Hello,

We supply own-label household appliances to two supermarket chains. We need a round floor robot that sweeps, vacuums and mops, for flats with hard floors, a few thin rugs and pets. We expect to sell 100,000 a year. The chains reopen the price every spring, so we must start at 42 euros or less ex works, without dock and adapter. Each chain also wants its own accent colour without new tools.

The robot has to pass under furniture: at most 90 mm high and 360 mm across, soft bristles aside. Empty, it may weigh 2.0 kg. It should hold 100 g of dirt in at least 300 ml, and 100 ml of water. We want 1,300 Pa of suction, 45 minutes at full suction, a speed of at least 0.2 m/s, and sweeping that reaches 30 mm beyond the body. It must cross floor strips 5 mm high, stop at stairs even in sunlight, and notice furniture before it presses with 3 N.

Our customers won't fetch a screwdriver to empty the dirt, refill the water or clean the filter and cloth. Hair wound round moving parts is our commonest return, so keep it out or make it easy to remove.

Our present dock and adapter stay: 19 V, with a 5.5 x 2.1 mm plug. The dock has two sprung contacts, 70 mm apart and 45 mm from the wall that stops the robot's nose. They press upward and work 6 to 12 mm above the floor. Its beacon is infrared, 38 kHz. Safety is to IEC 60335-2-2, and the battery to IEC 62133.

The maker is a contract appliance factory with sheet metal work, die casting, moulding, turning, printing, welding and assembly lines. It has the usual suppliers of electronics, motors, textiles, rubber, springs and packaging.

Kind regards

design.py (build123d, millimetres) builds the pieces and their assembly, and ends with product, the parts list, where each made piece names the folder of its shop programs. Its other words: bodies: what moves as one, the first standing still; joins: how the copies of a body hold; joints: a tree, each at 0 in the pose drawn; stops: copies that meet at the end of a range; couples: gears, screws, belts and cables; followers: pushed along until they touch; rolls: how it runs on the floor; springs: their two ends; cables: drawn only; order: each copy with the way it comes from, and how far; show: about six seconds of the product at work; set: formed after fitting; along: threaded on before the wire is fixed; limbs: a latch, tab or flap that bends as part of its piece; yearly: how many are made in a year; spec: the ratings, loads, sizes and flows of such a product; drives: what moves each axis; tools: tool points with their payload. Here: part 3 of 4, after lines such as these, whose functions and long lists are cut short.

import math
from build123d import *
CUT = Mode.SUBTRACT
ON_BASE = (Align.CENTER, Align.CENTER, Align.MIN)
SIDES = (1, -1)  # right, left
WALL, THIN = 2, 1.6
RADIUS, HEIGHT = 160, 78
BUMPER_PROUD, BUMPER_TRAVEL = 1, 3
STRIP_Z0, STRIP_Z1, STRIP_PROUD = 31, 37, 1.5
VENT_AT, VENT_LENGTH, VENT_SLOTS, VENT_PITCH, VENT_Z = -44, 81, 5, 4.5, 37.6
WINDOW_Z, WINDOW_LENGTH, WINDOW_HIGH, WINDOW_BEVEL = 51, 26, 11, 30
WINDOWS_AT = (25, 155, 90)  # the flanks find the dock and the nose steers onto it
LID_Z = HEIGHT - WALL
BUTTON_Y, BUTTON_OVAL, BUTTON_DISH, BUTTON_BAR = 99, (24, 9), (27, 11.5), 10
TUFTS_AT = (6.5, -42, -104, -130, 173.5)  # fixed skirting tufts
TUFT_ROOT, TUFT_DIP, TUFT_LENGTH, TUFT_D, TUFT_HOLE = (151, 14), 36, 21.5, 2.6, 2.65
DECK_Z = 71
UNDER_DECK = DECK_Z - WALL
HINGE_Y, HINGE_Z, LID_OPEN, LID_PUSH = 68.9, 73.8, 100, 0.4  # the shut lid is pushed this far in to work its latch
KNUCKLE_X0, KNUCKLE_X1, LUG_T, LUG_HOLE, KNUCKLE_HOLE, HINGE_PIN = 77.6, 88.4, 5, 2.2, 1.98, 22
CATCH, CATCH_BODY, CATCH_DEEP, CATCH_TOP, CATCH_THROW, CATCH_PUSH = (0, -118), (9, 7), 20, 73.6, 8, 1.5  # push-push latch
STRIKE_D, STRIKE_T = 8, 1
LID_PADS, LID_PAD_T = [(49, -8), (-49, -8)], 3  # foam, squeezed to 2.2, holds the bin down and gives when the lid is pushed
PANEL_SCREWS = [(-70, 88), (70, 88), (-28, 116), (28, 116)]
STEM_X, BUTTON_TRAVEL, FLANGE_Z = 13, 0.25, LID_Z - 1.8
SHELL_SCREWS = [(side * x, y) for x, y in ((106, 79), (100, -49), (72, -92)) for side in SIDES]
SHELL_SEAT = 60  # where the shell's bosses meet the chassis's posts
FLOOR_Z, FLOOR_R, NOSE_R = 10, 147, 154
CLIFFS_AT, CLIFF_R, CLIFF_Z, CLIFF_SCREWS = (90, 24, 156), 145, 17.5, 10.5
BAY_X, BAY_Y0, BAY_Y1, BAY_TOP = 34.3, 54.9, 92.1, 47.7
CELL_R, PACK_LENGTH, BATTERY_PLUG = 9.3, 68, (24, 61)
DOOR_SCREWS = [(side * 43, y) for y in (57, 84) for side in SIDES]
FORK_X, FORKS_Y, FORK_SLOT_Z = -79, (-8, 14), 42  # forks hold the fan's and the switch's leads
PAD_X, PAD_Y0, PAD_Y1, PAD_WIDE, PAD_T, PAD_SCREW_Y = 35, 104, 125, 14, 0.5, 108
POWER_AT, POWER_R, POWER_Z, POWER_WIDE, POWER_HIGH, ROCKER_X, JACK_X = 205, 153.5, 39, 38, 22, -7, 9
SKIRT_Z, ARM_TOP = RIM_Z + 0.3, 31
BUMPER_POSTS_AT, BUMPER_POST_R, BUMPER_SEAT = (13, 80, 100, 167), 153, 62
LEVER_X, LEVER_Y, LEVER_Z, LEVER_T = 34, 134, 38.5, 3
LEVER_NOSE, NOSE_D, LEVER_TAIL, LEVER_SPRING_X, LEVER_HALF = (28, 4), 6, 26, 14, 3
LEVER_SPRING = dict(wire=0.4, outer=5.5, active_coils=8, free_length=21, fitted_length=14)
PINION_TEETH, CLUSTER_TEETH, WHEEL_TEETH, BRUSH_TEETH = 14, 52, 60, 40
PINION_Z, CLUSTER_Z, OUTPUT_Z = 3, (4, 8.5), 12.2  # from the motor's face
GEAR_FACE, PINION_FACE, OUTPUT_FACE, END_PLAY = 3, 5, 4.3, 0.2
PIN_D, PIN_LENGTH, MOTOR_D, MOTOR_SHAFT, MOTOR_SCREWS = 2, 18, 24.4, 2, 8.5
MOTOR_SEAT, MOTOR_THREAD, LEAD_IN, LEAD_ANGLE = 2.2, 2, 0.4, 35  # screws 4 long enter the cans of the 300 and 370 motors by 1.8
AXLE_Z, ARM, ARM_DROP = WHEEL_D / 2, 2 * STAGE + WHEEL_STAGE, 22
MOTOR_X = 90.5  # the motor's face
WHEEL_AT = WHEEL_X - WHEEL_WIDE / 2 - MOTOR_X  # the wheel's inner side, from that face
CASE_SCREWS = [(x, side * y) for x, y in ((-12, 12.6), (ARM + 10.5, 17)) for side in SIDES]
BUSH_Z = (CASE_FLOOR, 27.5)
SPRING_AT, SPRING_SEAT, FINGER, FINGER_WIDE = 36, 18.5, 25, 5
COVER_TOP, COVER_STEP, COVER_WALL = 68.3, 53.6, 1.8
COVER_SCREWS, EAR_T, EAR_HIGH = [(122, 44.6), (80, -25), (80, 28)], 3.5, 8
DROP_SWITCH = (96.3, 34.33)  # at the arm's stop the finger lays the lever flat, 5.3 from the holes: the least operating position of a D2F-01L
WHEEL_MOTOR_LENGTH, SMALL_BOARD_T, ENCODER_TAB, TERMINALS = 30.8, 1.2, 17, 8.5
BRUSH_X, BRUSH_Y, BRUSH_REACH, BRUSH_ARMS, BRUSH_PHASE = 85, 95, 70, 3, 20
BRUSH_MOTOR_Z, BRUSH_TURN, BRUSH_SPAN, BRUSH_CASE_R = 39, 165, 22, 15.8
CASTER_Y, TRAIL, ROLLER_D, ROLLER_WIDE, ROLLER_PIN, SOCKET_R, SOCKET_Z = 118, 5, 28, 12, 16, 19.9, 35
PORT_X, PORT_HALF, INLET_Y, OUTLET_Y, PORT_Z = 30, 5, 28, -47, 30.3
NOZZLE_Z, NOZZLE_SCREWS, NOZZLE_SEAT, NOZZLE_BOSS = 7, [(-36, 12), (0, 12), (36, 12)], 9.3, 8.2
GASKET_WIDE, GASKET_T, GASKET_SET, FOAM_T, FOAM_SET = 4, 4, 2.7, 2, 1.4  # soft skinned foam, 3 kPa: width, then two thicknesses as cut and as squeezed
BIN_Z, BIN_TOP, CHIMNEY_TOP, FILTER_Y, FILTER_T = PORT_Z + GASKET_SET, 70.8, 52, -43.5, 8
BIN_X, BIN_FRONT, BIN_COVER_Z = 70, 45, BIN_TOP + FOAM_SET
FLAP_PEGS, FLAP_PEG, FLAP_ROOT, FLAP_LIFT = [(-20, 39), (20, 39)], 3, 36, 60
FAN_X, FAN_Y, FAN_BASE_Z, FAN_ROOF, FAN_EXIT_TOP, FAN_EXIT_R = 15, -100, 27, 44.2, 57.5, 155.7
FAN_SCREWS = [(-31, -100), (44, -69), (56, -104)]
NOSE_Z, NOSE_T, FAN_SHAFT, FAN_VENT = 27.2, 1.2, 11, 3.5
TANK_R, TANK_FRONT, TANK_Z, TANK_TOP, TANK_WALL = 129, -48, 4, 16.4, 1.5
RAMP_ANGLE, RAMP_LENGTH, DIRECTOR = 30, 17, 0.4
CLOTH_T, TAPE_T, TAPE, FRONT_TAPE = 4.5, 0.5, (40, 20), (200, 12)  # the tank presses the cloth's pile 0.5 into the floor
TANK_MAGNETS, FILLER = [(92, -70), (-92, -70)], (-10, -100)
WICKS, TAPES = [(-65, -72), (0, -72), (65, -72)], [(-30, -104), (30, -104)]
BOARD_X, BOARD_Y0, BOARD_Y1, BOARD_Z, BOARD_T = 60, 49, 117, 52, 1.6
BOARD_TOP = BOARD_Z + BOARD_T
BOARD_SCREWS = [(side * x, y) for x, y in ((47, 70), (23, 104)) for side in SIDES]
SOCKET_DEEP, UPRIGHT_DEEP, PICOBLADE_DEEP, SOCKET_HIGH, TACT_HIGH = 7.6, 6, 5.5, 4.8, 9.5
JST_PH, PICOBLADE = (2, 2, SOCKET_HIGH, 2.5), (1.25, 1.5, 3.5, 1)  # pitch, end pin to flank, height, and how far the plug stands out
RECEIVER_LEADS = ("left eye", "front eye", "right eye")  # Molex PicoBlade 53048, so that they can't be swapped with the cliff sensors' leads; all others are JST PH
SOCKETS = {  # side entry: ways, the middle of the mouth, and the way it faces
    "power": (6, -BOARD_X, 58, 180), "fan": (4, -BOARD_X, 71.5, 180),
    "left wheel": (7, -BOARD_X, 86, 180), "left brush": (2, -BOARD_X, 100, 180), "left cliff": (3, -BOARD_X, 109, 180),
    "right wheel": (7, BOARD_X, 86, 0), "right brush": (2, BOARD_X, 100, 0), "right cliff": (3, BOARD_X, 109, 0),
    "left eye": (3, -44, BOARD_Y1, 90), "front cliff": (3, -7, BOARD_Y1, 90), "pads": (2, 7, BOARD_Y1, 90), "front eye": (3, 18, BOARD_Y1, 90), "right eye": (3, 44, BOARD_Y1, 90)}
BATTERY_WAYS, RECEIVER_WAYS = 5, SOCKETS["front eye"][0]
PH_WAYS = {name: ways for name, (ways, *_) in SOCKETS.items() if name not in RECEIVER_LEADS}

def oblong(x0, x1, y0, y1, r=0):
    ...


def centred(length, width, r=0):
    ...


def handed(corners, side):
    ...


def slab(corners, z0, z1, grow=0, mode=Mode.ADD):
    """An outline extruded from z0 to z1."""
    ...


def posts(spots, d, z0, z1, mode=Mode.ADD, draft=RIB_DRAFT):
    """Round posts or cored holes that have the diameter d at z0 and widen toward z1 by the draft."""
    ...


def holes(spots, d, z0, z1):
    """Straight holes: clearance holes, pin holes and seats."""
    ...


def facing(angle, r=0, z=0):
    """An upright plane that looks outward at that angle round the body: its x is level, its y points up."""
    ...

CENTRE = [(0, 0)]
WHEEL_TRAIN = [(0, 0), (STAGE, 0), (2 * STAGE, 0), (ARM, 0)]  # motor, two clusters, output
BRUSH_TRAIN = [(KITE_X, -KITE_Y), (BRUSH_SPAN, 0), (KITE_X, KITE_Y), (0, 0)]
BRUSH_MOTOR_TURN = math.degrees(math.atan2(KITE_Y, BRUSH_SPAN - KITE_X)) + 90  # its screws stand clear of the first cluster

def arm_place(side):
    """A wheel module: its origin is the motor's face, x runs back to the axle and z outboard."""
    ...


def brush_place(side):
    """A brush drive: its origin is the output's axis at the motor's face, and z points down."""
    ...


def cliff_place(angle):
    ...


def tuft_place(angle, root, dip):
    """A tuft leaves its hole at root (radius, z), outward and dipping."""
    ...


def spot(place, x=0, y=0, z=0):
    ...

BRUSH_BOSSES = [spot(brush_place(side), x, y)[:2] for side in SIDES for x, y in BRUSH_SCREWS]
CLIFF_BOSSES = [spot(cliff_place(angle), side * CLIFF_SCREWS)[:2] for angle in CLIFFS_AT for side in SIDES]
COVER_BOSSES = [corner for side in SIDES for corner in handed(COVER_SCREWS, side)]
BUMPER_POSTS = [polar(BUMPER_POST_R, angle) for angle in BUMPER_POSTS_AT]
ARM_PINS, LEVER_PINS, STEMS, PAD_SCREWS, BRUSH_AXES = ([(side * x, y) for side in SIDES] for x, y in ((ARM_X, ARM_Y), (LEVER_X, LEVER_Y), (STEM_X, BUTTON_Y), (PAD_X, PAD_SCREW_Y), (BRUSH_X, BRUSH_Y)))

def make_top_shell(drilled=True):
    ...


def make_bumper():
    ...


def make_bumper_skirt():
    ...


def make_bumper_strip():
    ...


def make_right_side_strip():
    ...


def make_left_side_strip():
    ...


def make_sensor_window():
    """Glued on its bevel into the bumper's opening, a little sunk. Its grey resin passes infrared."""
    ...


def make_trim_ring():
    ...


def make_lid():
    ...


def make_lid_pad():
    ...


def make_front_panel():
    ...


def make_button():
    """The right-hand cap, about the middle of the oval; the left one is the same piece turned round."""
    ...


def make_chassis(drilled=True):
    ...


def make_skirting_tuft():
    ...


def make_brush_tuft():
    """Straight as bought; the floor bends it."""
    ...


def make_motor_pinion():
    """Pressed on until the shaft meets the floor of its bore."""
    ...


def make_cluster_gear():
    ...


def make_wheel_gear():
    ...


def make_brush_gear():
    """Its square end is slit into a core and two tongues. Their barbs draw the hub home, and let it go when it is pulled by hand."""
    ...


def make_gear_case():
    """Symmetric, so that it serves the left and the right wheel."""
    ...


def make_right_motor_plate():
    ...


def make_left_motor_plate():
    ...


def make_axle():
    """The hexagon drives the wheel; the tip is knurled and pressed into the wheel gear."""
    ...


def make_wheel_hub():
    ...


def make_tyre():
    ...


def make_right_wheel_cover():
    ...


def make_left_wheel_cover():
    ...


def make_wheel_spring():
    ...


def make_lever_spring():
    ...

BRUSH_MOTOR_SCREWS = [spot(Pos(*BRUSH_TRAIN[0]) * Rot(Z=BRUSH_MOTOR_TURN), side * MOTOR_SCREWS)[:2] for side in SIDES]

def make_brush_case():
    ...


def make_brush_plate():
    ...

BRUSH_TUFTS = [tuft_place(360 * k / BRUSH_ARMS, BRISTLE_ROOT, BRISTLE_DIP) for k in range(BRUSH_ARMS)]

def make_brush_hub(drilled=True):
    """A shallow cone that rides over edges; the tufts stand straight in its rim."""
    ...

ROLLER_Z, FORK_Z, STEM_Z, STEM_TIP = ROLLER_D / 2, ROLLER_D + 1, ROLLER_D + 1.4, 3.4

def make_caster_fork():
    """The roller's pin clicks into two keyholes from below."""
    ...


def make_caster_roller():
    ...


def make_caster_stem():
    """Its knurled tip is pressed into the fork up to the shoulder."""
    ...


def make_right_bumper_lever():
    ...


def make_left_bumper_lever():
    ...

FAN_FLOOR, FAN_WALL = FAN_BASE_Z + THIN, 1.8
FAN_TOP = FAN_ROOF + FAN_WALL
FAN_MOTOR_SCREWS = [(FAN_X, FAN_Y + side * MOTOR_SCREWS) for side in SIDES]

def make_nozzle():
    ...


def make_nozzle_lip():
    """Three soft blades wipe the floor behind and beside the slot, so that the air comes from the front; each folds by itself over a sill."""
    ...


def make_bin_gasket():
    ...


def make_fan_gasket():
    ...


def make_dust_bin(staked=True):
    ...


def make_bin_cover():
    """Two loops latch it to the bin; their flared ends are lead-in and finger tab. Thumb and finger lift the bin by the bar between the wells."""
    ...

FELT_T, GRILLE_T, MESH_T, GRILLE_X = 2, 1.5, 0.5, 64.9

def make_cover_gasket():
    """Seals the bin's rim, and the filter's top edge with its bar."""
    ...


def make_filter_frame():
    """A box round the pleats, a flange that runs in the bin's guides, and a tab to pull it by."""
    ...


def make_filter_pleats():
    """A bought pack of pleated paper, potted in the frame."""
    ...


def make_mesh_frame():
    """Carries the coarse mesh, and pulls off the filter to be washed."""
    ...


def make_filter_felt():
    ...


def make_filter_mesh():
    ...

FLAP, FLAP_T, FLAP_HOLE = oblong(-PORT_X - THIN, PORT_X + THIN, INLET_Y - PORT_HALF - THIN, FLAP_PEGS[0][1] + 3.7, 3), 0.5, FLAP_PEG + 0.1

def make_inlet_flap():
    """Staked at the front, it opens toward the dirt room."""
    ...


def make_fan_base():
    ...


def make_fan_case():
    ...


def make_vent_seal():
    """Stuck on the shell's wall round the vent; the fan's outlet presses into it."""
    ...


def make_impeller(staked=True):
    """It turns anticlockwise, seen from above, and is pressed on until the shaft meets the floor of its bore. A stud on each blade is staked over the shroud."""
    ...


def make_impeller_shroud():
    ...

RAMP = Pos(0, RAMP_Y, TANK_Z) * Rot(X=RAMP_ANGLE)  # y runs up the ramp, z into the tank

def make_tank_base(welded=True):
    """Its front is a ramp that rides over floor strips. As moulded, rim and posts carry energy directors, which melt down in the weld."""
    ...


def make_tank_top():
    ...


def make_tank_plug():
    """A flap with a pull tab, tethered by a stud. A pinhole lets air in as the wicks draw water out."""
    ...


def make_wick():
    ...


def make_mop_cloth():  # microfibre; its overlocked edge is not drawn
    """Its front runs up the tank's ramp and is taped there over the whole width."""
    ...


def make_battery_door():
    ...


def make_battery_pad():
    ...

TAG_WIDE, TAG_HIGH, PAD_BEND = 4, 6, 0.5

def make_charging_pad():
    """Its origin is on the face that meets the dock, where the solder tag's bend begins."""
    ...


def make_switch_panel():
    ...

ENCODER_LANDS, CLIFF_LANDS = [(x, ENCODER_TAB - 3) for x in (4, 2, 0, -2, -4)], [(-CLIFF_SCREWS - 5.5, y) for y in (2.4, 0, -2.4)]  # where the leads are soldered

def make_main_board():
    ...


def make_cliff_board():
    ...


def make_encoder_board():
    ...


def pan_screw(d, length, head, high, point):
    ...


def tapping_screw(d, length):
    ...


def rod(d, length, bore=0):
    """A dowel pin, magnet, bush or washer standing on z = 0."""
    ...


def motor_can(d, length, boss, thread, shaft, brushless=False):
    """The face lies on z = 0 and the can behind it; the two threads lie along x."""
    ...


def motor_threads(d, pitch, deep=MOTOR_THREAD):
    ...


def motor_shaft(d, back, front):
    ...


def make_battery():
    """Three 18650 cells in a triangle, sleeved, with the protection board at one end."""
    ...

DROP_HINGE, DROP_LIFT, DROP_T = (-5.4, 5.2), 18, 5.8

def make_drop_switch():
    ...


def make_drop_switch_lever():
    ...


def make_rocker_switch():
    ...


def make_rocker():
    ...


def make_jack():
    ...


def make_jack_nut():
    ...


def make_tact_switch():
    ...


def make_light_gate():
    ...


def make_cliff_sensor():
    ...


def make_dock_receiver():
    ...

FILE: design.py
def make_socket(ways, deep=SOCKET_DEEP, series=JST_PH):
    """A header with its keyed plug in it; the mouth faces +x."""
    pitch, flank, high, proud = series
    half = pitch * (ways - 1) / 2 + flank
    with BuildPart() as socket:
        slab(oblong(-deep, 0, -half, half), 0, high)
        slab(oblong(0, proud, 0.5 - half, half - 0.5), 0.4, high - 0.4)
        slab(oblong(-4, 0, -1, 1), high - 0.5, high, mode=CUT)  # keyway
    return socket.part


def make_tape(size):
    with BuildPart() as tape:
        Box(*size, TAPE_T, align=ON_BASE)
    return tape.part


def make_lid_latch():
    """Snaps into the deck. A heart cam inside keeps the plunger down after one push and lets it spring out after the next."""
    with BuildPart() as case:
        slab(centred(*CATCH_BODY), -CATCH_DEEP, 0)
        slab(centred(*CATCH_BODY), 0, 0.8, 1)
        for side in SIDES:  # snap wedges
            with Locations(Plane.XZ):
                slab(handed([(CATCH_BODY[0] / 2 - 0.1, -WALL), (CATCH_BODY[0] / 2 + 0.6, -WALL - 0.1), (CATCH_BODY[0] / 2 - 0.1, -7)], side), -1.9, 1.9)
        holes(CENTRE, 5.2, CATCH_TOP - DECK_Z - 13 - CATCH_PUSH, 0.8)
    return case.part


def make_lid_latch_plunger():
    with BuildPart() as plunger:
        posts(CENTRE, 5, -13, 0, draft=0)
    return plunger.part


# ---------------------------------------------------------------- where the copies stand
UP = Rot(X=180)  # a screw that is driven upward


def train_places(train, output_teeth, output_angle):
    """Pinion, two clusters and output wheel, each turned so that its teeth mesh with the next."""
    angles = [output_angle]
    for k, count in ((2, output_teeth), (1, CLUSTER_TEETH), (0, CLUSTER_TEETH)):
        line = math.degrees(math.atan2(train[k + 1][1] - train[k][1], train[k + 1][0] - train[k][0]))
        angles.insert(0, line + (line + 180 + 180 / count - angles[0]) * count / PINION_TEETH)
    return [Pos(*centre, z) * Rot(Z=angle) for centre, z, angle in zip(train, (PINION_Z, *CLUSTER_Z, OUTPUT_Z), angles)]


ARMS, BRUSHES = [arm_place(side) for side in SIDES], [brush_place(side) for side in SIDES]
WHEEL_GEARS = [[arm * place for place in train_places(WHEEL_TRAIN, WHEEL_TEETH, 0)] for arm in ARMS]
BRUSH_GEARS = [[brush * place for place in train_places(BRUSH_TRAIN, BRUSH_TEETH, side * (BRUSH_TURN - BRUSH_PHASE))] for side, brush in zip(SIDES, BRUSHES)]
BRUSH_HUBS = [Pos(side * BRUSH_X, BRUSH_Y) * Rot(Z=90 - side * (90 - BRUSH_PHASE)) for side in SIDES]
BRUSH_MOTORS = [brush * Pos(*BRUSH_TRAIN[0]) * Rot(Z=BRUSH_MOTOR_TURN) for brush in BRUSHES]
ENCODERS = [arm * Pos(0, 0, -WHEEL_MOTOR_LENGTH) * Rot(Z=-90) * UP for arm in ARMS]
DROP_SWITCHES = [Pos(*DROP_SWITCH, COVER_STEP + DROP_T) * Rot(Y=180), Pos(-DROP_SWITCH[0], DROP_SWITCH[1], COVER_STEP)]
WINDOWS = [Location(facing(angle, RADIUS, WINDOW_Z)) for angle in WINDOWS_AT]
CLIFFS = [cliff_place(angle) * Pos(0, 0, CLIFF_Z) for angle in CLIFFS_AT]
FAN_MOTOR = Pos(FAN_X, FAN_Y, FAN_TOP) * Rot(Z=90) * UP
POWER = Location(facing(POWER_AT, POWER_R, POWER_Z))
FILTER_PLACE = Location(Plane((0, FILTER_Y, BIN_Z + THIN), x_dir=(-1, 0, 0), z_dir=(0, 1, 0)))
WHEEL_SPRINGS = [(side * (MOTOR_X + WALL / 2), ARM - SPRING_AT, AXLE_Z + SPRING_SEAT) for side in SIDES]
LEVER_SPRINGS = [(side * (LEVER_X + LEVER_SPRING_X), LEVER_Y - LEVER_HALF, LEVER_Z + LEVER_T / 2) for side in SIDES]
SOCKET_PLACES = {name: Pos(x, y, BOARD_TOP) * Rot(Z=angle) for name, (ways, x, y, angle) in SOCKETS.items()}
SOCKET_PLACES["battery"] = Location(Plane((BATTERY_PLUG[0], BATTERY_PLUG[1] - SOCKET_HIGH / 2, BOARD_Z - UPRIGHT_DEEP), x_dir=(0, 0, -1), z_dir=(0, 1, 0)))
BRUSH_MOTOR_LENGTH, FAN_MOTOR_LENGTH, WASHER_T, BAY_Y = 12.3, 20, 0.8, (BAY_Y0 + BAY_Y1) / 2


def at(spots, z, turn=Pos()):
    return [Pos(x, y, z) * turn for x, y in spots]


def placed(piece, places):
    return [place * piece for place in places]


def sockets(ways):
    return placed(make_socket(ways), [SOCKET_PLACES[name] for name in PH_WAYS if PH_WAYS[name] == ways])


if __name__ == "__main__":
    screw, long_screw, small_screw = tapping_screw(2.6, 8), tapping_screw(2.6, 12), tapping_screw(2.2, 6.5)
    m3_screw, m2_screw, washer, pin = pan_screw(3, 4, 5.6, 2.4, 0.36), pan_screw(2, 4, 4, 1.6, 0.24), rod(9, WASHER_T, 3.2), rod(PIN_D, PIN_LENGTH)
    gear_sets = WHEEL_GEARS + BRUSH_GEARS
    assembly = Compound(children=[
        Pos() * make_chassis(),  # Chassis-1
        Pos() * make_top_shell(),  # Top shell-1
        *placed(screw, at(SHELL_SCREWS, SHELL_SEAT - WALL, UP)),  # Shell screw
        Pos() * make_trim_ring(),  # Trim ring-1
        Pos() * make_front_panel(),  # Front panel-1
        *placed(small_screw, at(PANEL_SCREWS, UNDER_DECK, UP)),  # Panel screw
        *placed(make_button(), [Pos(0, BUTTON_Y) * Rot(Z=angle) for angle in (0, 180)]),  # Button
        Pos() * make_lid(),  # Lid-1
        *placed(rod(PIN_D, HINGE_PIN), [Pos(side * (KNUCKLE_X0 + KNUCKLE_X1 - HINGE_PIN) / 2, HINGE_Y, HINGE_Z) * Rot(Y=side * 90) for side in SIDES]),  # Hinge pin
        Pos(*CATCH, DECK_Z) * make_lid_latch(),  # Lid latch-1
        Pos(*CATCH, CATCH_TOP) * make_lid_latch_plunger(),  # Lid latch plunger-1
        Pos(*CATCH, CATCH_TOP) * rod(STRIKE_D, STRIKE_T),  # Latch strike-1
        *placed(make_lid_pad(), at(LID_PADS, LID_Z - LID_PAD_T)),  # Lid pad
        Pos() * make_right_side_strip(),  # Right side strip-1
        Pos() * make_left_side_strip(),  # Left side strip-1
        *placed(make_skirting_tuft(), [tuft_place(angle, TUFT_ROOT, TUFT_DIP) for angle in TUFTS_AT]),  # Skirting tuft
        Pos() * make_bumper(),  # Bumper-1
        Pos() * make_bumper_skirt(),  # Bumper skirt-1

        Pos() * make_bumper_strip(),  # Bumper strip-1
        *placed(screw, at(BUMPER_POSTS, BUMPER_SEAT - WALL, UP)),  # Bumper screw
        *placed(make_sensor_window(), WINDOWS),  # Sensor window
        *placed(make_dock_receiver(), [window * Pos(0, 0, -1.8) for window in WINDOWS]),  # Dock receiver
        Pos(LEVER_X, LEVER_Y, LEVER_Z) * make_right_bumper_lever(),  # Right bumper lever-1
        Pos(-LEVER_X, LEVER_Y, LEVER_Z) * make_left_bumper_lever(),  # Left bumper lever-1
        *placed(make_lever_spring(), [Pos(*seat) * Rot(X=90) for seat in LEVER_SPRINGS]),  # Lever spring
        *placed(washer, at(LEVER_PINS, LEVER_Z + LEVER_T + 0.3) + at(ARM_PINS, ARM_TOP + 0.3)),  # Washer
        *placed(screw, at(LEVER_PINS, LEVER_Z + LEVER_T + 0.3 + WASHER_T) + at(ARM_PINS, ARM_TOP + 0.3 + WASHER_T)),  # Sleeve screw
        *placed(make_gear_case(), ARMS),  # Gear case
        ARMS[0] * make_right_motor_plate(),  # Right motor plate-1
        ARMS[1] * make_left_motor_plate(),  # Left motor plate-1
        *placed(small_screw, [arm * place for arm in ARMS for place in at(CASE_SCREWS, 0, UP)]),  # Case screw
        *placed(motor_can(MOTOR_D, WHEEL_MOTOR_LENGTH, 6.4, 3, MOTOR_SHAFT), [arm * Rot(Z=90) for arm in ARMS]),  # Wheel motor
        *placed(motor_shaft(MOTOR_SHAFT, WHEEL_MOTOR_LENGTH + 5.5, PINION_Z + PINION_FACE), ARMS),  # Wheel motor shaft
        *placed(m3_screw, [arm * Pos(0, side * MOTOR_SCREWS, MOTOR_SEAT) for arm in ARMS for side in SIDES]),  # Wheel motor screw
        *placed(make_encoder_board(), ENCODERS),  # Encoder board
        *placed(rod(12, 2.5, MOTOR_SHAFT - 0.03), [encoder * Pos(0, 0, 3) for encoder in ENCODERS]),  # Encoder magnet
        *placed(make_motor_pinion(), [gears[0] for gears in gear_sets]),  # Motor pinion
        *placed(make_cluster_gear(), [place for gears in gear_sets for place in gears[1:3]]),  # Cluster gear
        *placed(pin, [drive * place for drives, train in ((ARMS, WHEEL_TRAIN), (BRUSHES, BRUSH_TRAIN)) for drive in drives for place in at(train[1:3], 1)]),  # Gear pin
        *placed(make_wheel_gear(), [gears[3] for gears in WHEEL_GEARS]),  # Wheel gear
        *placed(make_axle(), [gears[3] for gears in WHEEL_GEARS]),  # Axle
        *placed(rod(8, 4, 4), [arm * Pos(ARM, 0, z) for arm in ARMS for z in BUSH_Z]),  # Bush
        *placed(make_wheel_hub(), [arm * Pos(ARM, 0, WHEEL_AT) for arm in ARMS]),  # Wheel hub
        *placed(make_tyre(), [arm * Pos(ARM, 0, WHEEL_AT) for arm in ARMS]),  # Tyre
        *placed(make_wheel_spring(), [Pos(*seat) for seat in WHEEL_SPRINGS]),  # Wheel spring
        Pos() * make_right_wheel_cover(),  # Right wheel cover-1
        Pos() * make_left_wheel_cover(),  # Left wheel cover-1
        *placed(long_screw, at(COVER_BOSSES, AXLE_Z + EAR_T)),  # Cover screw
        *placed(make_drop_switch(), DROP_SWITCHES),  # Drop switch
        *placed(make_drop_switch_lever(), DROP_SWITCHES),  # Drop switch lever
        *placed(make_brush_case(), BRUSHES),  # Brush case
        *placed(make_brush_plate(), BRUSHES),  # Brush plate
        *placed(long_screw, at(BRUSH_BOSSES, BRUSH_MOTOR_Z)),  # Drive screw
        *placed(motor_can(MOTOR_D, BRUSH_MOTOR_LENGTH, 6.4, 2, MOTOR_SHAFT), BRUSH_MOTORS),  # Brush motor
        *placed(motor_shaft(MOTOR_SHAFT, BRUSH_MOTOR_LENGTH, PINION_Z + PINION_FACE), BRUSH_MOTORS),  # Brush motor shaft
        *placed(m2_screw, [brush * place for brush in BRUSHES for place in at(BRUSH_MOTOR_SCREWS, MOTOR_SEAT)]),  # Brush motor screw
        *placed(make_brush_gear(), [gears[3] for gears in BRUSH_GEARS]),  # Brush gear
        *placed(make_brush_hub(), BRUSH_HUBS),  # Brush hub
        *placed(make_brush_tuft(), [hub * place for hub in BRUSH_HUBS for place in BRUSH_TUFTS]),  # Brush tuft
        Pos(0, CASTER_Y) * make_caster_fork(),  # Caster fork-1
        Pos(0, CASTER_Y, STEM_Z) * make_caster_stem(),  # Caster stem-1
        Pos(0, CASTER_Y - TRAIL, ROLLER_Z) * Rot(Y=90) * make_caster_roller(),  # Caster roller-1
        Pos(-ROLLER_PIN / 2, CASTER_Y - TRAIL, ROLLER_Z) * Rot(Y=90) * rod(PIN_D, ROLLER_PIN),  # Roller pin-1
        Pos() * make_nozzle(),  # Nozzle-1
        Pos() * make_nozzle_lip(),  # Nozzle lip-1
        *placed(screw, at(NOZZLE_SCREWS, NOZZLE_SEAT, UP)),  # Nozzle screw
        *placed(make_bin_gasket(), [Pos(0, y, PORT_Z) for y in (INLET_Y, OUTLET_Y)]),  # Bin gasket
        Pos() * make_dust_bin(),  # Dust bin-1
        Pos() * make_bin_cover(),  # Bin cover-1
        Pos(0, 0, BIN_COVER_Z - FOAM_T) * make_cover_gasket(),  # Cover gasket-1
        Pos(0, 0, CHIMNEY_TOP) * make_inlet_flap(),  # Inlet flap-1
        FILTER_PLACE * make_filter_frame(),  # Filter frame-1
        FILTER_PLACE * Pos(0, 0, FILTER_T) * make_filter_felt(),  # Filter felt-1
        FILTER_PLACE * make_filter_pleats(),  # Filter pleats-1
        FILTER_PLACE * Pos(0, 0, FILTER_T) * make_mesh_frame(),  # Mesh frame-1
        FILTER_PLACE * Pos(0, 0, FILTER_T + GRILLE_T) * make_filter_mesh(),  # Filter mesh-1
        Pos(0, 0, FAN_BASE_Z - GASKET_T) * make_fan_gasket(),  # Fan gasket-1
        Pos() * make_fan_base(),  # Fan base-1
        Pos() * make_fan_case(),  # Fan case-1
        Pos() * make_vent_seal(),  # Vent seal-1
        *placed(long_screw, at(FAN_SCREWS, FAN_FLOOR + 3)),  # Fan screw
        FAN_MOTOR * motor_can(28, FAN_MOTOR_LENGTH, 10, 2, 3, brushless=True),  # Fan motor-1
        FAN_MOTOR * motor_shaft(3, FAN_MOTOR_LENGTH, FAN_SHAFT),  # Fan motor shaft-1
        *placed(pan_screw(2, 5, 4, 1.6, 0.24), at(FAN_MOTOR_SCREWS, FAN_ROOF, UP)),  # Fan motor screw
        Pos(FAN_X, FAN_Y) * make_impeller(),  # Impeller-1
        Pos(FAN_X, FAN_Y) * make_impeller_shroud(),  # Impeller shroud-1
        Pos() * make_tank_base(),  # Tank base-1
        Pos() * make_tank_top(),  # Tank top-1
        Pos(*FILLER, TANK_TOP - 2) * make_tank_plug(),  # Tank plug-1
        *placed(rod(10, 3), at(TANK_MAGNETS, TANK_TOP) + at(TANK_MAGNETS, TANK_TOP - 3)),  # Tank magnet
        *placed(make_wick(), at(WICKS, TANK_Z)),  # Wick
        *placed(make_tape(TAPE), at(TAPES, CLOTH_T + TAPE_T)),  # Hook tape
        *placed(make_tape(TAPE), at(TAPES, CLOTH_T)),  # Loop tape
        RAMP * Pos(0, RAMP_LENGTH - FRONT_TAPE[1] / 2, -TAPE_T) * make_tape(FRONT_TAPE),  # Front hook tape-1
        RAMP * Pos(0, RAMP_LENGTH - FRONT_TAPE[1] / 2, -2 * TAPE_T) * make_tape(FRONT_TAPE),  # Front loop tape-1
        Pos() * make_mop_cloth(),  # Mop cloth-1
        Pos(0, BAY_Y, FLOOR_Z + THIN) * make_battery(),  # Battery-1
        Pos(0, BAY_Y, BAY_TOP - FOAM_T) * make_battery_pad(),  # Battery pad-1
        Pos() * make_battery_door(),  # Battery door-1
        *placed(screw, at(DOOR_SCREWS, FLOOR_Z, UP)),  # Door screw
        *placed(make_charging_pad(), [Pos(side * PAD_X, PAD_Y1, FLOOR_Z - PAD_T) for side in SIDES]),  # Charging pad
        *placed(small_screw, at(PAD_SCREWS, FLOOR_Z - PAD_T, UP)),  # Pad screw
        POWER * make_switch_panel(),  # Switch panel-1
        POWER * Pos(ROCKER_X, 0) * make_rocker_switch(),  # Master switch-1
        POWER * Pos(ROCKER_X, 0, 0.75) * Rot(Y=11) * make_rocker(),  # Master switch rocker-1
        POWER * Pos(JACK_X, 0) * make_jack(),  # Charging jack-1
        POWER * Pos(JACK_X, 0, -WALL - 4) * Rot(Z=30) * make_jack_nut(),  # Jack nut-1
        *placed(make_cliff_board(), CLIFFS),  # Cliff board
        *placed(make_cliff_sensor(), CLIFFS),  # Cliff sensor
        *placed(small_screw, at(CLIFF_BOSSES, CLIFF_Z + SMALL_BOARD_T)),  # Cliff screw
        Pos(0, 0, BOARD_Z) * make_main_board(),  # Main board-1
        *placed(screw, at(BOARD_SCREWS, BOARD_TOP)),  # Board screw
        *placed(make_tact_switch(), at(STEMS, BOARD_TOP)),  # Tactile switch
        *placed(motor_shaft(3.5, -2.7, TACT_HIGH), at(STEMS, BOARD_TOP)),  # Tactile plunger
        *placed(make_light_gate(), [Pos(x, y - LEVER_TAIL, BOARD_Z) for x, y in LEVER_PINS]),  # Light gate
        *sockets(2),  # Two-way socket
        *sockets(3),  # Three-way socket
        *sockets(4),  # Four-way socket
        *sockets(6),  # Six-way socket
        *sockets(7),  # Seven-way socket
        *placed(make_socket(RECEIVER_WAYS, PICOBLADE_DEEP, PICOBLADE), [SOCKET_PLACES[name] for name in RECEIVER_LEADS]),  # Receiver socket
        SOCKET_PLACES["battery"] * make_socket(BATTERY_WAYS, UPRIGHT_DEEP),  # Battery socket-1
    ])


# ---------------------------------------------------------------- the product
WHITE, DARK, ORANGE, GREY, NATURAL = "#eeeeee plastic", "#343436 plastic", "#e67a12 plastic", "#c4c4c6 plastic", "#f0ecdc plastic"
MADE = {
    ("ABS", WHITE): ["Top shell", "Bumper", "Lid", "Front panel", "Fan base", "Fan case"],
    ("ABS", DARK): ["Chassis", "Bumper skirt", "Right wheel cover", "Left wheel cover", "Brush plate", "Brush hub", "Battery door", "Switch panel"],
    ("ABS", GREY): ["Trim ring", "Gear case", "Right motor plate", "Left motor plate", "Wheel hub", "Nozzle", "Filter frame", "Mesh frame"],
    ("PBT-GF30", DARK): ["Impeller", "Impeller shroud"],
    ("ABS", "#dedede plastic"): ["Button"],
    ("ABS", "clear"): ["Dust bin", "Bin cover"],
    ("ABS", "#3f7fd0 plastic"): ["Tank base", "Tank top"],
    ("PC", "#a8a8aa plastic"): ["Sensor window"],
    ("acetal (POM)", NATURAL): ["Cluster gear", "Right bumper lever", "Left bumper lever"],
    ("acetal (POM)", DARK): ["Brush case", "Caster fork"],
    ("PA6", NATURAL): ["Motor pinion", "Wheel gear", "Brush gear", "Caster roller"],
    ("rubber NBR", ORANGE): ["Bumper strip", "Right side strip", "Left side strip"],
    ("TPE", "black rubber"): ["Tyre", "Nozzle lip"],
    ("silicone", GREY): ["Tank plug", "Inlet flap"],
    ("foam", "black foam"): ["Bin gasket", "Fan gasket", "Cover gasket", "Battery pad", "Lid pad", "Vent seal"],
    ("felt", "white felt"): ["Filter felt", "Wick"],
    ("fabric", "grey fabric"): ["Filter mesh", "Mop cloth"],
    ("cold-heading steel C10C", "zinc steel"): ["Axle", "Caster stem"],
    ("spring steel", "steel"): ["Wheel spring", "Lever spring"],
    ("brass C260", "nickel"): ["Charging pad"],
    ("FR4", "green"): ["Main board", "Cliff board", "Encoder board"]}
SET = ("Dust bin", "Impeller", "Tank base")  # staked pegs and studs, and energy directors that melt down
STANDARD = {
    "TAPPING 2.6x8": ["Shell screw", "Bumper screw", "Sleeve screw", "Nozzle screw", "Door screw", "Board screw"],
    "TAPPING 2.6x12": ["Drive screw", "Fan screw", "Cover screw"], "TAPPING 2.2x6.5": ["Case screw", "Pad screw", "Cliff screw", "Panel screw"],
    "ISO7045 M3x4": ["Wheel motor screw"], "ISO7045 M2x4": ["Brush motor screw"], "ISO7045 M2x5": ["Fan motor screw"],  # with a thread-locking patch
    "ISO2338 2x18": ["Gear pin"], "ISO2338 2x16": ["Roller pin"], "MAGNET 10x3": ["Tank magnet"],
    "JACK 5.5x2.1": ["Charging jack"], "ISO4035 M8x1": ["Jack nut"]}


def unit(bought, material, finish, grams, **more):
    return {"bought": bought, "material": material, "finish": finish, "grams": grams, **more}


# The knurls on the motors' shafts and the grooves of the pins are drawn plain
WHEEL_MOTOR = "small brushed DC motor 370 with knurled shaft and a rear shaft, 12 V, 5600 rpm, 2.5 mN m, 1.1 A stalled"
BRUSH_MOTOR = "small brushed DC motor 300 with knurled shaft, 12 V, 7000 rpm, 0.8 mN m, 0.3 A stalled"
FAN_MOTOR_NAME = "brushless DC motor 28 x 20 with vented can, knurled shaft, built-in driver and two ball bearings, 12 V, 15000 rpm, 6 mN m, 13 W"
MICROSWITCH = "microswitch D2F-01L with hinge lever, 0.1 A 30 V"
ROCKER = "snap-in rocker switch KCD11, 1-pole, 6 A 125 V"
LATCH = f"snap-in push-push magnetic touch latch, holds 3 N, throw {CATCH_THROW}, overtravel {CATCH_PUSH}"
TACT = "tactile switch 6 x 6 x 9.5, surface mount, 1.6 N"
WAYS = {2: "Two-way socket", 3: "Three-way socket", 4: "Four-way socket", 6: "Six-way socket", 7: "Seven-way socket"}
UNITS = {
    "Wheel motor": unit(WHEEL_MOTOR, "steel", "zinc steel", 50, threads=motor_threads(3, 0.5)),
    "Wheel motor shaft": unit(WHEEL_MOTOR, "steel", "steel", 1.1),
    "Brush motor": unit(BRUSH_MOTOR, "steel", "zinc steel", 21.6, threads=motor_threads(2, 0.4)),
    "Brush motor shaft": unit(BRUSH_MOTOR, "steel", "steel", 0.5),
    "Fan motor": unit(FAN_MOTOR_NAME, "steel", "zinc steel", 48, threads=motor_threads(2, 0.4, 4)),
    "Fan motor shaft": unit(FAN_MOTOR_NAME, "steel", "steel", 1.7),
    "Encoder magnet": unit("encoder magnet disc 12 x 2.5, bore 2, 6 poles", "plastic-bonded ferrite", "black plastic", 1),
    "Bush": unit("sintered bronze bush 4 x 8 x 4", "sintered bronze SINT-A50, oil-soaked", "bronze", 1),
    "Hinge pin": unit(f"centre-grooved pin ISO 8742, 2 x {HINGE_PIN}", "stainless steel 303", "stainless steel", 0.5),
    "Lid latch": unit(LATCH, "pom", "black plastic", 1.3),
    "Lid latch plunger": unit(LATCH, "pom", "black plastic", 0.5),
    "Latch strike": unit(f"strike plate of the touch latch, steel disc {STRIKE_D} x {STRIKE_T}", "steel", "zinc steel", 0.4),
    "Filter pleats": unit("pleated filter paper E11, 122 x 31 x 8, 49 pleats", "paper", "white paper", 2.5),
    "Washer": unit("large or penny washer ISO7093 M3, 9 x 0.8, zinc steel", "steel", "zinc steel", 0.35),
    "Drop switch": unit(MICROSWITCH, "pbt", "black plastic", 0.5),
    "Drop switch lever": unit(MICROSWITCH, "stainless steel 301", "stainless steel", 0.1),
    "Master switch": unit(ROCKER, "pa66", "black plastic", 1.4),
    "Master switch rocker": unit(ROCKER, "pa66", "black plastic", 0.5),
    "Tactile switch": unit(TACT, "pa6", "black plastic", 0.25),
    "Tactile plunger": unit(TACT, "pom", "black plastic", 0.09),
    "Light gate": unit("slotted photo interrupter ITR9608, 5 mm gap", "pc", "black plastic", 0.7),
    "Cliff sensor": unit("reflective infrared sensor TCRT5000", "pc", "black plastic", 0.5),
    "Dock receiver": unit("infrared receiver 38 kHz, 3.3 V, with three-core lead", "epoxy", "black plastic", 0.4),
    "Battery": unit("lithium-ion battery pack, 3 cells 18650 in series, 11.1 V 1500 mAh, with protection board and thermistor", "lithium-ion cells", "#2060c0 plastic", 140),
    "Skirting tuft": unit("nylon bristle tuft 2.6 x 25, fused root", "nylon bristles", "black plastic", 0.15),
    "Brush tuft": unit("nylon bristle tuft 2.6 x 62, fused root", "nylon bristles", "black plastic", 0.35),
    "Hook tape": unit("hook-and-loop tape 20 x 40", "nylon fabric", "white fabric", 0.3),
    "Loop tape": unit("hook-and-loop tape 20 x 40", "nylon fabric", "white fabric", 0.3),
    "Front hook tape": unit("hook-and-loop tape 12 x 200", "nylon fabric", "white fabric", 0.9),
    "Front loop tape": unit("hook-and-loop tape 12 x 200", "nylon fabric", "white fabric", 0.9),
    "Battery socket": unit(f"JST PH connector, {BATTERY_WAYS} ways, 2 A, top-entry header with keyed plug", "pa66", NATURAL, 0.15 * BATTERY_WAYS),
    "Receiver socket": unit(f"Molex PicoBlade connector, {RECEIVER_WAYS} ways, 1 A, side-entry header with keyed plug", "pa66", NATURAL, 0.05 * RECEIVER_WAYS),
    **{name: unit(f"JST PH connector, {ways} ways, 2 A, side-entry header with keyed plug", "pa66", NATURAL, 0.15 * ways) for ways, name in WAYS.items()}}


def copies(name, count, index=0):
    """The index-th set of so many copies of a piece."""
    return [f"{name}-{index * count + k + 1}" for k in range(count)]


def hinge(name, on, place, axis, **more):
    return {"name": name, "type": "hinge", "on": on, "moves": name, "at": list(place), "axis": list(axis), **more}


def put(names, way=None, travel=20):
    names = [names] if isinstance(names, str) else names
    return {"put": names, "from": list(way), "travel": travel} if way else {"put": names}


def group(name, *steps):
    return {"group": name, "steps": list(steps)}


def toward(place, way=1):
    """The direction of a place's z axis."""
    return tuple(way * (b - a) for a, b in zip(spot(place), spot(place, z=1)))


def lead(socket, d, colours, terminals, way, on="frame", riding=0, first=1):
    """One core from each terminal on a body, bundled along the way, to the pins of a socket of the main board from the first on. So many points of the way ride on that body."""
    cores, count = [], len(terminals)
    pitch, _, high, proud = PICOBLADE if socket in RECEIVER_LEADS else JST_PH
    for k, (colour, terminal) in enumerate(zip(colours, terminals)):
        pin = pitch * (first + k - (1 + (SOCKETS[socket][0] if socket in SOCKETS else BATTERY_WAYS)) / 2)
        points = [Vector(p) for p in (terminal, *way, *(spot(SOCKET_PLACES[socket], x, pin, high / 2) for x in (6, proud)))]
        ways = [(points[min(m + 1, len(points) - 1)] - points[max(m - 1, 0)]).normalized() for m in range(len(points))]
        for m in range(1, len(way) + 1):
            across = ways[m].cross(Vector(1, 1, 1)).normalized()
            points[m] += across.rotate(Axis((0, 0, 0), ways[m]), 360 * k / count) * d / 2 / math.sin(math.pi / max(count, 2))
        cores.append({"d": d, "finish": f"{colour} rubber", "through": [["frame" if m > riding else on, list(p), list(w)] for m, (p, w) in enumerate(zip(points, ways))]})
    return cores


PAIR, SENSOR = ("red", "black"), ("red", "yellow", "black")
ABOVE, BELOW, ALONG_X = (0, 0, 1), (0, 0, -1), (1, 0, 0)
SOCKET_COPIES = [name for ways in WAYS for name in copies(WAYS[ways], list(PH_WAYS.values()).count(ways))] + copies("Receiver socket", len(RECEIVER_LEADS))
bodies, joints, couples, drives, stops, followers, springs, cables, joins = {"frame": ["Chassis-1"]}, [], [], [], [], [], [], [], []
wheel_steps, brush_steps, brush_fitting = [], [], []


def gear_train(name, on, places, axis, number, rotor, output, output_teeth):
    """Bodies, joints and meshes of one reduction, from its motor's rotor to its output."""
    first, second = copies("Cluster gear", 2, number)
    pinion = f"Motor pinion-{number + 1}"
    links = [f"{name} rotor", f"{name} first gear", f"{name} second gear", name]
    bodies.update(zip(links, ([pinion, *rotor], [first], [second], output)))
    joints.extend(hinge(link, on, spot(place), axis) for link, place in zip(links, places))
    gears = [pinion, first, second, output[0]]
    for k, count in ((2, output_teeth), (1, CLUSTER_TEETH), (0, CLUSTER_TEETH)):
        couples.append({"follows": links[k], "drive": links[k + 1], "ratio": -count / PINION_TEETH, "between": gears[k:k + 2]})
    joins.append([pinion, rotor[0], "press"])
    return pinion, first, second


for i, (side, hand) in enumerate(zip(SIDES, ("right", "left"))):
    n, Hand, outward, inward = i + 1, hand.title(), (side, 0, 0), (-side, 0, 0)

    # the sprung wheel module
    arm, wheel, case, plate, cover = f"{hand} arm", f"{hand} wheel", f"Gear case-{n}", f"{Hand} motor plate-1", f"{Hand} wheel cover-1"
    motor, bushes, pins = [f"Wheel motor-{n}", f"Wheel motor shaft-{n}"], copies("Bush", 2, i), copies("Gear pin", 2, i)
    gear, axle, hub, tyre, encoder, magnet = (f"{name}-{n}" for name in ("Wheel gear", "Axle", "Wheel hub", "Tyre", "Encoder board", "Encoder magnet"))
    switch = [f"Drop switch-{n}", f"Drop switch lever-{n}"]
    bodies[arm] = [case, plate, motor[0], encoder, *bushes, *pins, *copies("Case screw", 4, i), *copies("Wheel motor screw", 2, i)]
    bodies[f"{hand} drop switch"] = switch[1:]
    joints += [hinge(arm, "frame", spot(ARMS[i]), ALONG_X, range=[0, ARM_DROP], lifted=True),  # on the floor the robot's weight holds it up against its spring
               hinge(f"{hand} drop switch", "frame", spot(DROP_SWITCHES[i], *DROP_HINGE, DROP_T / 2), toward(DROP_SWITCHES[i], -1), range=[0, DROP_LIFT])]
    pinion, first, second = gear_train(wheel, arm, WHEEL_GEARS[i], (-1, 0, 0), i, [motor[1], magnet], [gear, axle, hub, tyre], WHEEL_TEETH)
    drives.append({"joint": wheel, "by": motor, "rated": 0.1, "peak": 0.25, "speed": 480})
    stops += [{"joint": arm, "at": angle, "between": [plate, cover]} for angle in (0, ARM_DROP)]
    followers.append({"joint": f"{hand} drop switch", "between": [switch[1], plate], "toward": -1})
    springs.append({"copy": f"Wheel spring-{n}", "from": [arm, list(WHEEL_SPRINGS[i])], "to": ["frame", [*WHEEL_SPRINGS[i][:2], COVER_TOP - COVER_WALL]]})
    joins += [[part, case, "press"] for part in bushes + pins] + [[gear, axle, "press"], [hub, axle, "press"], [tyre, hub, "press"], [encoder, motor[0], "solder"], [switch[0], cover, "glue"]]
    joins.append([magnet, motor[1], "press"])  # a flat ram stops on the shaft's end, flush
    wheel_steps += [
        group(f"{hand} tyred wheel", put(hub), put(tyre, inward), put(axle, outward, 30)),
        group(f"{hand} wheel motor", put(plate), put(motor, inward), put(copies("Wheel motor screw", 2, i), outward), put(pinion, outward), put(encoder, inward), put(magnet, inward)),
        group(f"{hand} module", put(case), put(bushes[0], inward, 25), put(bushes[1], outward), put(pins, inward, 25), put(f"@{hand} tyred wheel", outward, 30), put(gear, inward),
              put(second, inward), put(first, inward), put(f"@{hand} wheel motor", inward), put(copies("Case screw", 4, i), inward, 50)),
        put(f"@{hand} module", ABOVE, 70), put(f"Wheel spring-{n}", ABOVE),
        group(f"{hand} cover", put(cover), put(switch, ABOVE)), put(f"@{hand} cover", ABOVE, 45), put(copies("Cover screw", len(COVER_SCREWS), i), ABOVE, 45)]

    # the side brush
    brush, case, plate, gear, hub = f"{hand} brush", f"Brush case-{n}", f"Brush plate-{n}", f"Brush gear-{n}", f"Brush hub-{n}"
    motor, pins, tufts = [f"Brush motor-{n}", f"Brush motor shaft-{n}"], copies("Gear pin", 2, i + 2), copies("Brush tuft", BRUSH_ARMS, i)
    pinion, first, second = gear_train(brush, "frame", BRUSH_GEARS[i], (0, 0, side), i + 2, motor[1:], [gear, hub, *tufts], BRUSH_TEETH)
    drives.append({"joint": brush, "by": motor, "rated": 0.02, "peak": 0.06, "speed": 900})
    joins += [[part, case, "press"] for part in pins] + [[part, hub, "glue"] for part in tufts] + [[hub, gear, "snap"]]
    brush_steps += [
        group(f"{hand} brush motor", put(plate), put(motor, ABOVE), put(copies("Brush motor screw", 2, i), BELOW), put(pinion, BELOW)),
        group(f"{hand} brush drive", put(case), put(pins, ABOVE, 25), put(gear, ABOVE, 35), put(second, ABOVE), put(first, ABOVE), put(f"@{hand} brush motor", ABOVE)),
        put(f"@{hand} brush drive", ABOVE, 70), put(copies("Drive screw", 3, i), ABOVE, 45)]
    brush_fitting += [group(f"{hand} tufted hub", put(hub), *[put(name, toward(BRUSH_HUBS[i] * place), 10) for name, place in zip(tufts, BRUSH_TUFTS)]),
                      put(f"@{hand} tufted hub", BELOW)]

    # the bumper's lever and a button
    lever, button = f"{hand} lever", ("home button", "start button")[i]
    bodies[lever], bodies[button] = [f"{Hand} bumper lever-1"], [f"Tactile plunger-{n}", f"Button-{n}"]
    joints += [hinge(lever, "frame", (*LEVER_PINS[i], LEVER_Z), (0, 0, -side), range=[0, 7]),
               {"name": button, "type": "slide", "on": "frame", "moves": button, "at": [*STEMS[i], HEIGHT], "axis": list(BELOW), "range": [0, BUTTON_TRAVEL]}]
    followers.append({"joint": lever, "between": [f"{Hand} bumper lever-1", "Bumper-1"], "toward": -1})
    x, y, z = LEVER_SPRINGS[i]
    springs.append({"copy": f"Lever spring-{n}", "from": [lever, [x, y, z]], "to": ["frame", [x, y - LEVER_SPRING["fitted_length"], z]]})
    joins += [[f"Button-{n}", f"Tactile plunger-{n}", "rests"], [f"Tactile switch-{n}", "Main board-1", "solder"], [f"Light gate-{n}", "Main board-1", "solder"],
              [f"{Hand} side strip-1", "Chassis-1", "glue"], [f"Lid pad-{n}", "Lid-1", "glue"],
              [f"Hinge pin-{n}", "Lid-1", "press"], [f"Tank magnet-{n}", "Chassis-1", "glue"], [f"Tank magnet-{n + 2}", "Tank top-1", "glue"],
              [f"Tank magnet-{n}", f"Tank magnet-{n + 2}", "magnet"], [f"Hook tape-{n}", "Tank base-1", "glue"], [f"Loop tape-{n}", "Mop cloth-1", "sew"]]

    # leads on this side; the drop switch shares the wheel's plug, and the two wheels' leads differ in colour
    cables += lead(f"{hand} wheel", 0.9, ("orange" if side < 0 else "brown", *SENSOR, "white"), [spot(ENCODERS[i], x, y, SMALL_BOARD_T) for x, y in ENCODER_LANDS],
                   handed([(54.5, 67, 34), (57, 74, 42), (66, 72, 51), (73, 78, 56)], side), arm, 1)
    cables += lead(f"{hand} cliff", 0.9, SENSOR, [spot(CLIFFS[n], x, y, SMALL_BOARD_T) for x, y in CLIFF_LANDS], [spot(CLIFFS[n], CLIFF_LANDS[1][0] + 2, -2, 14), *handed([(125, 69, 48), (114, 93, 58), (94, 112, 60), (76, 110, 56.5)], side)])
    cables += lead(f"{hand} eye", 0.9, SENSOR, [spot(WINDOWS[i], x, 0, -6.6) for x in (-2, 0, 2)], handed([(130, 64, 55), (121, 80, 62), (100, 110, 63), (68, 130, 61), (49, 131, 57)], side), "bumper")
    cables += lead(f"{hand} wheel", 0.9, ("green", "black"), [spot(DROP_SWITCHES[i], 5.08 * pole, -3.5, DROP_T / 2) for pole in SIDES],
                   handed([(95, 31.5, 62.5), (96, 46, 62), (96, 68, 59), (95, 86, 58), (85, 92, 59), (75, 87, 60)], side), first=6)
    x, y, z = spot(BRUSH_MOTORS[i], z=-BRUSH_MOTOR_LENGTH - 6)
    # the two brush leads are alike; the left socket has its poles the other way round, so that both brushes sweep inward
    cables += lead(f"{hand} brush", 1, PAIR, [spot(BRUSH_MOTORS[i], TERMINALS * pole, 0, -BRUSH_MOTOR_LENGTH - 2.3) for pole in SIDES], [(x, y, z), ((x + side * 76) / 2, (y + 100) / 2, 60)])

cables += lead("front cliff", 0.9, SENSOR, [spot(CLIFFS[0], x, y, SMALL_BOARD_T) for x, y in CLIFF_LANDS], [(-14, 141, 34), (-9, 136, 48), (-7, 129, 55.5)])
cables += lead("front eye", 0.9, SENSOR, [spot(WINDOWS[2], x, 0, -6.6) for x in (-2, 0, 2)], [(0, 147, 53), (4, 141, 61), (13, 137, 62), (18, 130, 57)], "bumper")
for pin, (side, colour) in enumerate(zip(SIDES, PAIR), 1):  # round either side of the caster's socket
    cables += lead("pads", 1.2, [colour], [(side * PAD_X, PAD_Y1 + 0.75, FLOOR_Z + TAG_HIGH)], [(side * 29, 127, 26), (side * 20, 130, 39), (7 + side, 130, 47), (7 + side, 129, 53)], first=pin)
# the pack's lead is 110 long, so that it is plugged in with the pack lying beside the open bay; its loop then lies behind the upper cell
cables += lead("battery", 1.2, ("red", "red", "white", "black", "black"), [(x, 64.1, 39.4) for x in (14.8, 13.4, 12, 10.6, 9.2)],
               [(6, 61.8, 43), (-8, 61.5, 44.5), (-25, 61.5, 44.5), (-30.5, 59.5, 40.5), (-25, 58, 36), (-5, 58, 36), (14, 58, 36), (21, 59, 36.6)])
cables += lead("fan", 1, (*PAIR, "blue", "yellow"), [(FAN_X - 14, FAN_Y + dy, 61) for dy in (-1.5, -0.5, 0.5, 1.5)],
               [(-30, -93, 58), (-64, -75, 54), (-79, -52, 50), *[(FORK_X, y, FORK_SLOT_Z + 5.5) for y in (-26, *FORKS_Y)], (-78, 42, 52), (-73.5, 63, 57)])
cables += lead("power", 1.2, ("red", "red", "violet", "violet", "orange", "black"),
               [spot(POWER, ROCKER_X + x, y, -16) for x in (0, 5) for y in (-0.7, 0.7)] + [spot(POWER, JACK_X + x, 0, -12.5) for x in (-2.5, 2.5)],
               [spot(POWER, 0, 2, -27), (-97, -60, 45), (-83, -46, 44), *[(FORK_X, y, FORK_SLOT_Z + 2.1) for y in (-26, *FORKS_Y)], (-78, 32, 45.5), (-73, 48, 52)])

BIN_PARTS = ["Dust bin-1", "Bin cover-1", "Cover gasket-1", "Inlet flap-1", "Filter frame-1", "Filter pleats-1", "Filter felt-1", "Mesh frame-1", "Filter mesh-1"]
bodies.update({
    "bumper": ["Bumper skirt-1", "Bumper-1", "Bumper strip-1", *copies("Bumper screw", 4), *copies("Sensor window", len(WINDOWS)), *copies("Dock receiver", len(WINDOWS))],
    "lid": ["Lid-1", "Latch strike-1", *copies("Hinge pin", 2), *copies("Lid pad", 2)], "lid latch": ["Lid latch plunger-1"], "bin": BIN_PARTS, "fan": ["Fan motor shaft-1", "Impeller-1", "Impeller shroud-1"],
    "caster": ["Caster fork-1", "Caster stem-1", "Roller pin-1"], "caster roller": ["Caster roller-1"], "master switch": ["Master switch rocker-1"]})

joints += [
    {"name": "bumper", "type": "slide", "on": "frame", "moves": "bumper", "at": [0, RADIUS, STRIP_Z0], "axis": [0, -1, 0], "range": [0, BUMPER_TRAVEL]},
    hinge("lid", "frame", (0, HINGE_Y, HINGE_Z), (-1, 0, 0), range=[-LID_PUSH, LID_OPEN], holds_by="hand"),  # the latch holds it shut, and its weight holds it open past centre
    {"name": "lid latch", "type": "slide", "on": "frame", "moves": "lid latch", "at": [*CATCH, CATCH_TOP], "axis": list(ABOVE), "range": [-CATCH_PUSH, CATCH_THROW]},
    {"name": "bin", "type": "slide", "on": "frame", "moves": "bin", "at": [0, 0, BIN_TOP], "axis": list(ABOVE), "range": [0, 60], "comes_out": True, "holds_by": "hand", "after": {"lid": LID_OPEN}},  # the shut lid holds it down
    hinge("fan", "frame", (FAN_X, FAN_Y, FAN_TOP), ABOVE),
    hinge("caster", "frame", (0, CASTER_Y, SOCKET_Z), ABOVE),
    hinge("caster roller", "caster", (0, CASTER_Y - TRAIL, ROLLER_Z), (-1, 0, 0)),
    hinge("master switch", "frame", spot(POWER, ROCKER_X, 0, 0.75), BELOW, range=[0, 22], holds_by=["Master switch rocker-1", "Master switch-1"])]
stops += [{"joint": "bumper", "at": travel, "between": ["Bumper skirt-1", "Chassis-1"]} for travel in (0, BUMPER_TRAVEL)]
stops += [{"joint": "lid", "at": angle, "between": ["Lid-1", "Top shell-1"]} for angle in (-LID_PUSH, LID_OPEN)]
followers.append({"joint": "lid latch", "between": ["Lid latch plunger-1", "Latch strike-1"], "toward": 1})  # after a push it lifts the lid's edge clear for a finger
drives.append({"joint": "fan", "by": ["Fan motor-1", "Fan motor shaft-1"], "rated": 0.006, "peak": 0.008, "speed": 83000})
joins += [[name, "Chassis-1", "glue"] for name in (*copies("Skirting tuft", len(TUFTS_AT)), "Bin gasket-1", "Battery pad-1")]
joins += [[name, "Main board-1", "solder"] for name in (*SOCKET_COPIES, "Battery socket-1")] + [[f"Cliff sensor-{n}", f"Cliff board-{n}", "solder"] for n in (1, 2, 3)]
joins += [[name, "Tank base-1", "press"] for name in copies("Wick", len(WICKS))]
joins += [pair for n in (1, 2, 3) for pair in ([f"Sensor window-{n}", "Bumper-1", "glue"], [f"Dock receiver-{n}", f"Sensor window-{n}", "glue"])]
joins += [["Trim ring-1", "Top shell-1", "glue"], ["Lid latch-1", "Top shell-1", "snap"], ["Latch strike-1", "Lid-1", "glue"], ["Vent seal-1", "Top shell-1", "glue"],
          ["Front hook tape-1", "Tank base-1", "glue"], ["Front loop tape-1", "Mop cloth-1", "sew"], ["Caster stem-1", "Chassis-1", "snap"],
          ["Bumper strip-1", "Bumper skirt-1", "glue"], ["Caster stem-1", "Caster fork-1", "press"], ["Roller pin-1", "Caster fork-1", "snap"],
          ["Bin gasket-2", "Fan base-1", "glue"], ["Fan gasket-1", "Fan base-1", "glue"], ["Impeller-1", "Fan motor shaft-1", "press"],
          ["Impeller-1", "Impeller shroud-1", "stake"], ["Tank top-1", "Tank base-1", "weld"],  # both ultrasonic
          ["Tank plug-1", "Tank top-1", "press"], ["Bin cover-1", "Dust bin-1", "snap"], ["Cover gasket-1", "Bin cover-1", "glue"], ["Dust bin-1", "Inlet flap-1", "stake"],
          ["Filter felt-1", "Filter frame-1", "glue"], ["Filter pleats-1", "Filter frame-1", "glue"], ["Mesh frame-1", "Filter frame-1", "press"], ["Filter mesh-1", "Mesh frame-1", "glue"],
          ["Master switch-1", "Switch panel-1", "snap"]]

order = [
    put("Chassis-1"), *[put(name, toward(tuft_place(angle, TUFT_ROOT, TUFT_DIP)), 10) for name, angle in zip(copies("Skirting tuft", len(TUFTS_AT)), TUFTS_AT)],
    put("Right side strip-1", (1, 0, 0)), put("Left side strip-1", (-1, 0, 0)), put(copies("Tank magnet", 2), BELOW), put("Battery pad-1", BELOW, 45), put("Bin gasket-1", ABOVE, 35),
    put(copies("Charging pad", 2), BELOW), put(copies("Pad screw", 2), BELOW), put("Nozzle lip-1", BELOW), put("Nozzle-1", BELOW), put(copies("Nozzle screw", 3), BELOW),
    group("roller", put("Caster roller-1"), put("Roller pin-1", ALONG_X)), group("caster", put("Caster fork-1"), put("Caster stem-1", ABOVE), put("@roller", BELOW, 25)), put("@caster", BELOW, 45),
    *[step for n in (1, 2, 3) for step in (group(f"cliff {n}", put(f"Cliff board-{n}"), put(f"Cliff sensor-{n}", BELOW)), put(f"@cliff {n}", ABOVE, 50))], put(copies("Cliff screw", 6), ABOVE, 50),
    *wheel_steps, *brush_steps,
    group("impeller", put("Impeller-1"), put("Impeller shroud-1", BELOW)),
    group("volute", put("Fan case-1"), put(["Fan motor-1", "Fan motor shaft-1"], ABOVE), put(copies("Fan motor screw", 2), BELOW, 25), put("@impeller", BELOW)),
    group("fan base", put("Fan base-1"), put("Fan gasket-1", BELOW), put("Bin gasket-2", ABOVE)),
    put("@fan base", ABOVE, 45), put("@volute", ABOVE, 45), put(copies("Fan screw", 3), ABOVE, 50),
    group("skirt", put("Bumper skirt-1"), put("Bumper strip-1", ABOVE, 40)), put("@skirt", ABOVE, 45), put(copies("Washer", 2, 1), ABOVE, 35), put(copies("Sleeve screw", 2, 1), ABOVE, 45),
    *[step for n, Hand in ((1, "Right"), (2, "Left")) for step in (group(f"lever {n}", put(f"{Hand} bumper lever-1"), put(f"Lever spring-{n}", (0, -1, 0))), put(f"@lever {n}", ABOVE, 35))],
    put(copies("Washer", 2), ABOVE, 30), put(copies("Sleeve screw", 2), ABOVE, 40),
    group("power", put("Switch panel-1"), put("Charging jack-1", toward(POWER)), put("Jack nut-1", toward(POWER, -1)), put(["Master switch-1", "Master switch rocker-1"], toward(POWER), 25)), put("@power", ABOVE, 45),
    group("board", put("Main board-1"), put(SOCKET_COPIES, ABOVE), *[put([f"Tactile switch-{n}", f"Tactile plunger-{n}"], ABOVE) for n in (1, 2)], put([*copies("Light gate", 2), "Battery socket-1"], BELOW)),
    put("@board", ABOVE, 30), put(copies("Board screw", 4), ABOVE, 30),
    group("face", put("Bumper-1"), *[put(f"{name}-{i + 1}", toward(window, way)) for i, window in enumerate(WINDOWS) for name, way in (("Sensor window", 1), ("Dock receiver", -1))]),
    {"put": ["@face"], "path": [[0, 0, 3], [0, 70, 0]]}, put(copies("Bumper screw", 4), BELOW, 70),
    group("lid", put("Lid-1"), put(["Latch strike-1", *copies("Lid pad", 2)], BELOW)),
    group("mesh", put("Mesh frame-1"), put("Filter mesh-1", (0, 1, 0))),
    group("filter", put("Filter frame-1"), put("Filter pleats-1", (0, 1, 0)), put("Filter felt-1", (0, 1, 0)), put("@mesh", (0, 1, 0))),
    group("bin cover", put("Bin cover-1"), put("Cover gasket-1", BELOW)),
    group("bin", put("Dust bin-1"), put("Inlet flap-1", ABOVE, 25), put("@filter", ABOVE, 45), put("@bin cover", ABOVE)),
    group("shell", put("Top shell-1"), put("Vent seal-1", toward(Location(facing(VENT_AT)), -1)), put(["Lid latch-1", "Lid latch plunger-1"], ABOVE, 25), put("@bin", ABOVE, 50), put("@lid", ABOVE), put("Hinge pin-1", (1, 0, 0), 50), put("Hinge pin-2", (-1, 0, 0), 50),
          put("Trim ring-1", ABOVE), put(copies("Button", 2), ABOVE, 25), put("Front panel-1", ABOVE), put(copies("Panel screw", len(PANEL_SCREWS)), BELOW, 45)),
    put("@shell", ABOVE, 55), put(copies("Shell screw", 6), BELOW, 70),
    put("Battery-1", BELOW, 50), put("Battery door-1", BELOW), put(copies("Door screw", len(DOOR_SCREWS)), BELOW, 25), *brush_fitting,
    group("tank", put("Tank base-1"), put("Tank top-1", ABOVE), put(copies("Tank magnet", 2, 1), ABOVE), put(copies("Wick", len(WICKS)), BELOW), put("Tank plug-1", ABOVE), put([*copies("Hook tape", 2), "Front hook tape-1"], BELOW)),
    group("mop", put("Mop cloth-1"), put([*copies("Loop tape", 2), "Front loop tape-1"], ABOVE)), put("@tank", BELOW), put("@mop", BELOW)]


def cleaning(distance, turns, seconds):
    """A stretch of travel with both brushes and the fan running."""
    return {"move": {"roll": distance, "right brush": 360 * turns, "left brush": 360 * turns, "fan": 1800 * turns}, "seconds": seconds, "steady": True}


product = {
    "name": "Robot vacuum and mop",
    "yearly": 100000,
    "pieces": {**{name: {"folder": name.lower().replace(" ", "_"), "material": material, "finish": finish, **({"set": True} if name in SET else {})} for (material, finish), names in MADE.items() for name in names},
               **{name: {"bought": bought} for bought, names in STANDARD.items() for name in names}, **UNITS},
    "bodies": bodies, "joins": joins, "joints": joints, "couples": couples, "drives": drives, "stops": stops, "followers": followers, "springs": springs,
    "rolls": {"along": [0, 1, 0], "wheels": [["right wheel", "Tyre-1"], ["left wheel", "Tyre-2"], ["caster roller", "Caster roller-1"]]},
    "limbs": [{"name": "inlet flap", "of": "Inlet flap-1", "box": [[-PORT_X - 2, 0, -1], [PORT_X + 2, FLAP_ROOT, 1]], "at": [0, FLAP_ROOT, CHIMNEY_TOP + FLAP_T], "axis": [-1, 0, 0], "range": [0, FLAP_LIFT]}],
    "tools": [{"on": "Dust bin-1", "at": [0, 0, 45], "payload_kg": 0.1}, {"on": "Tank base-1", "at": [0, -85, FLOOR_Z], "payload_kg": 0.1}],  # dirt and water
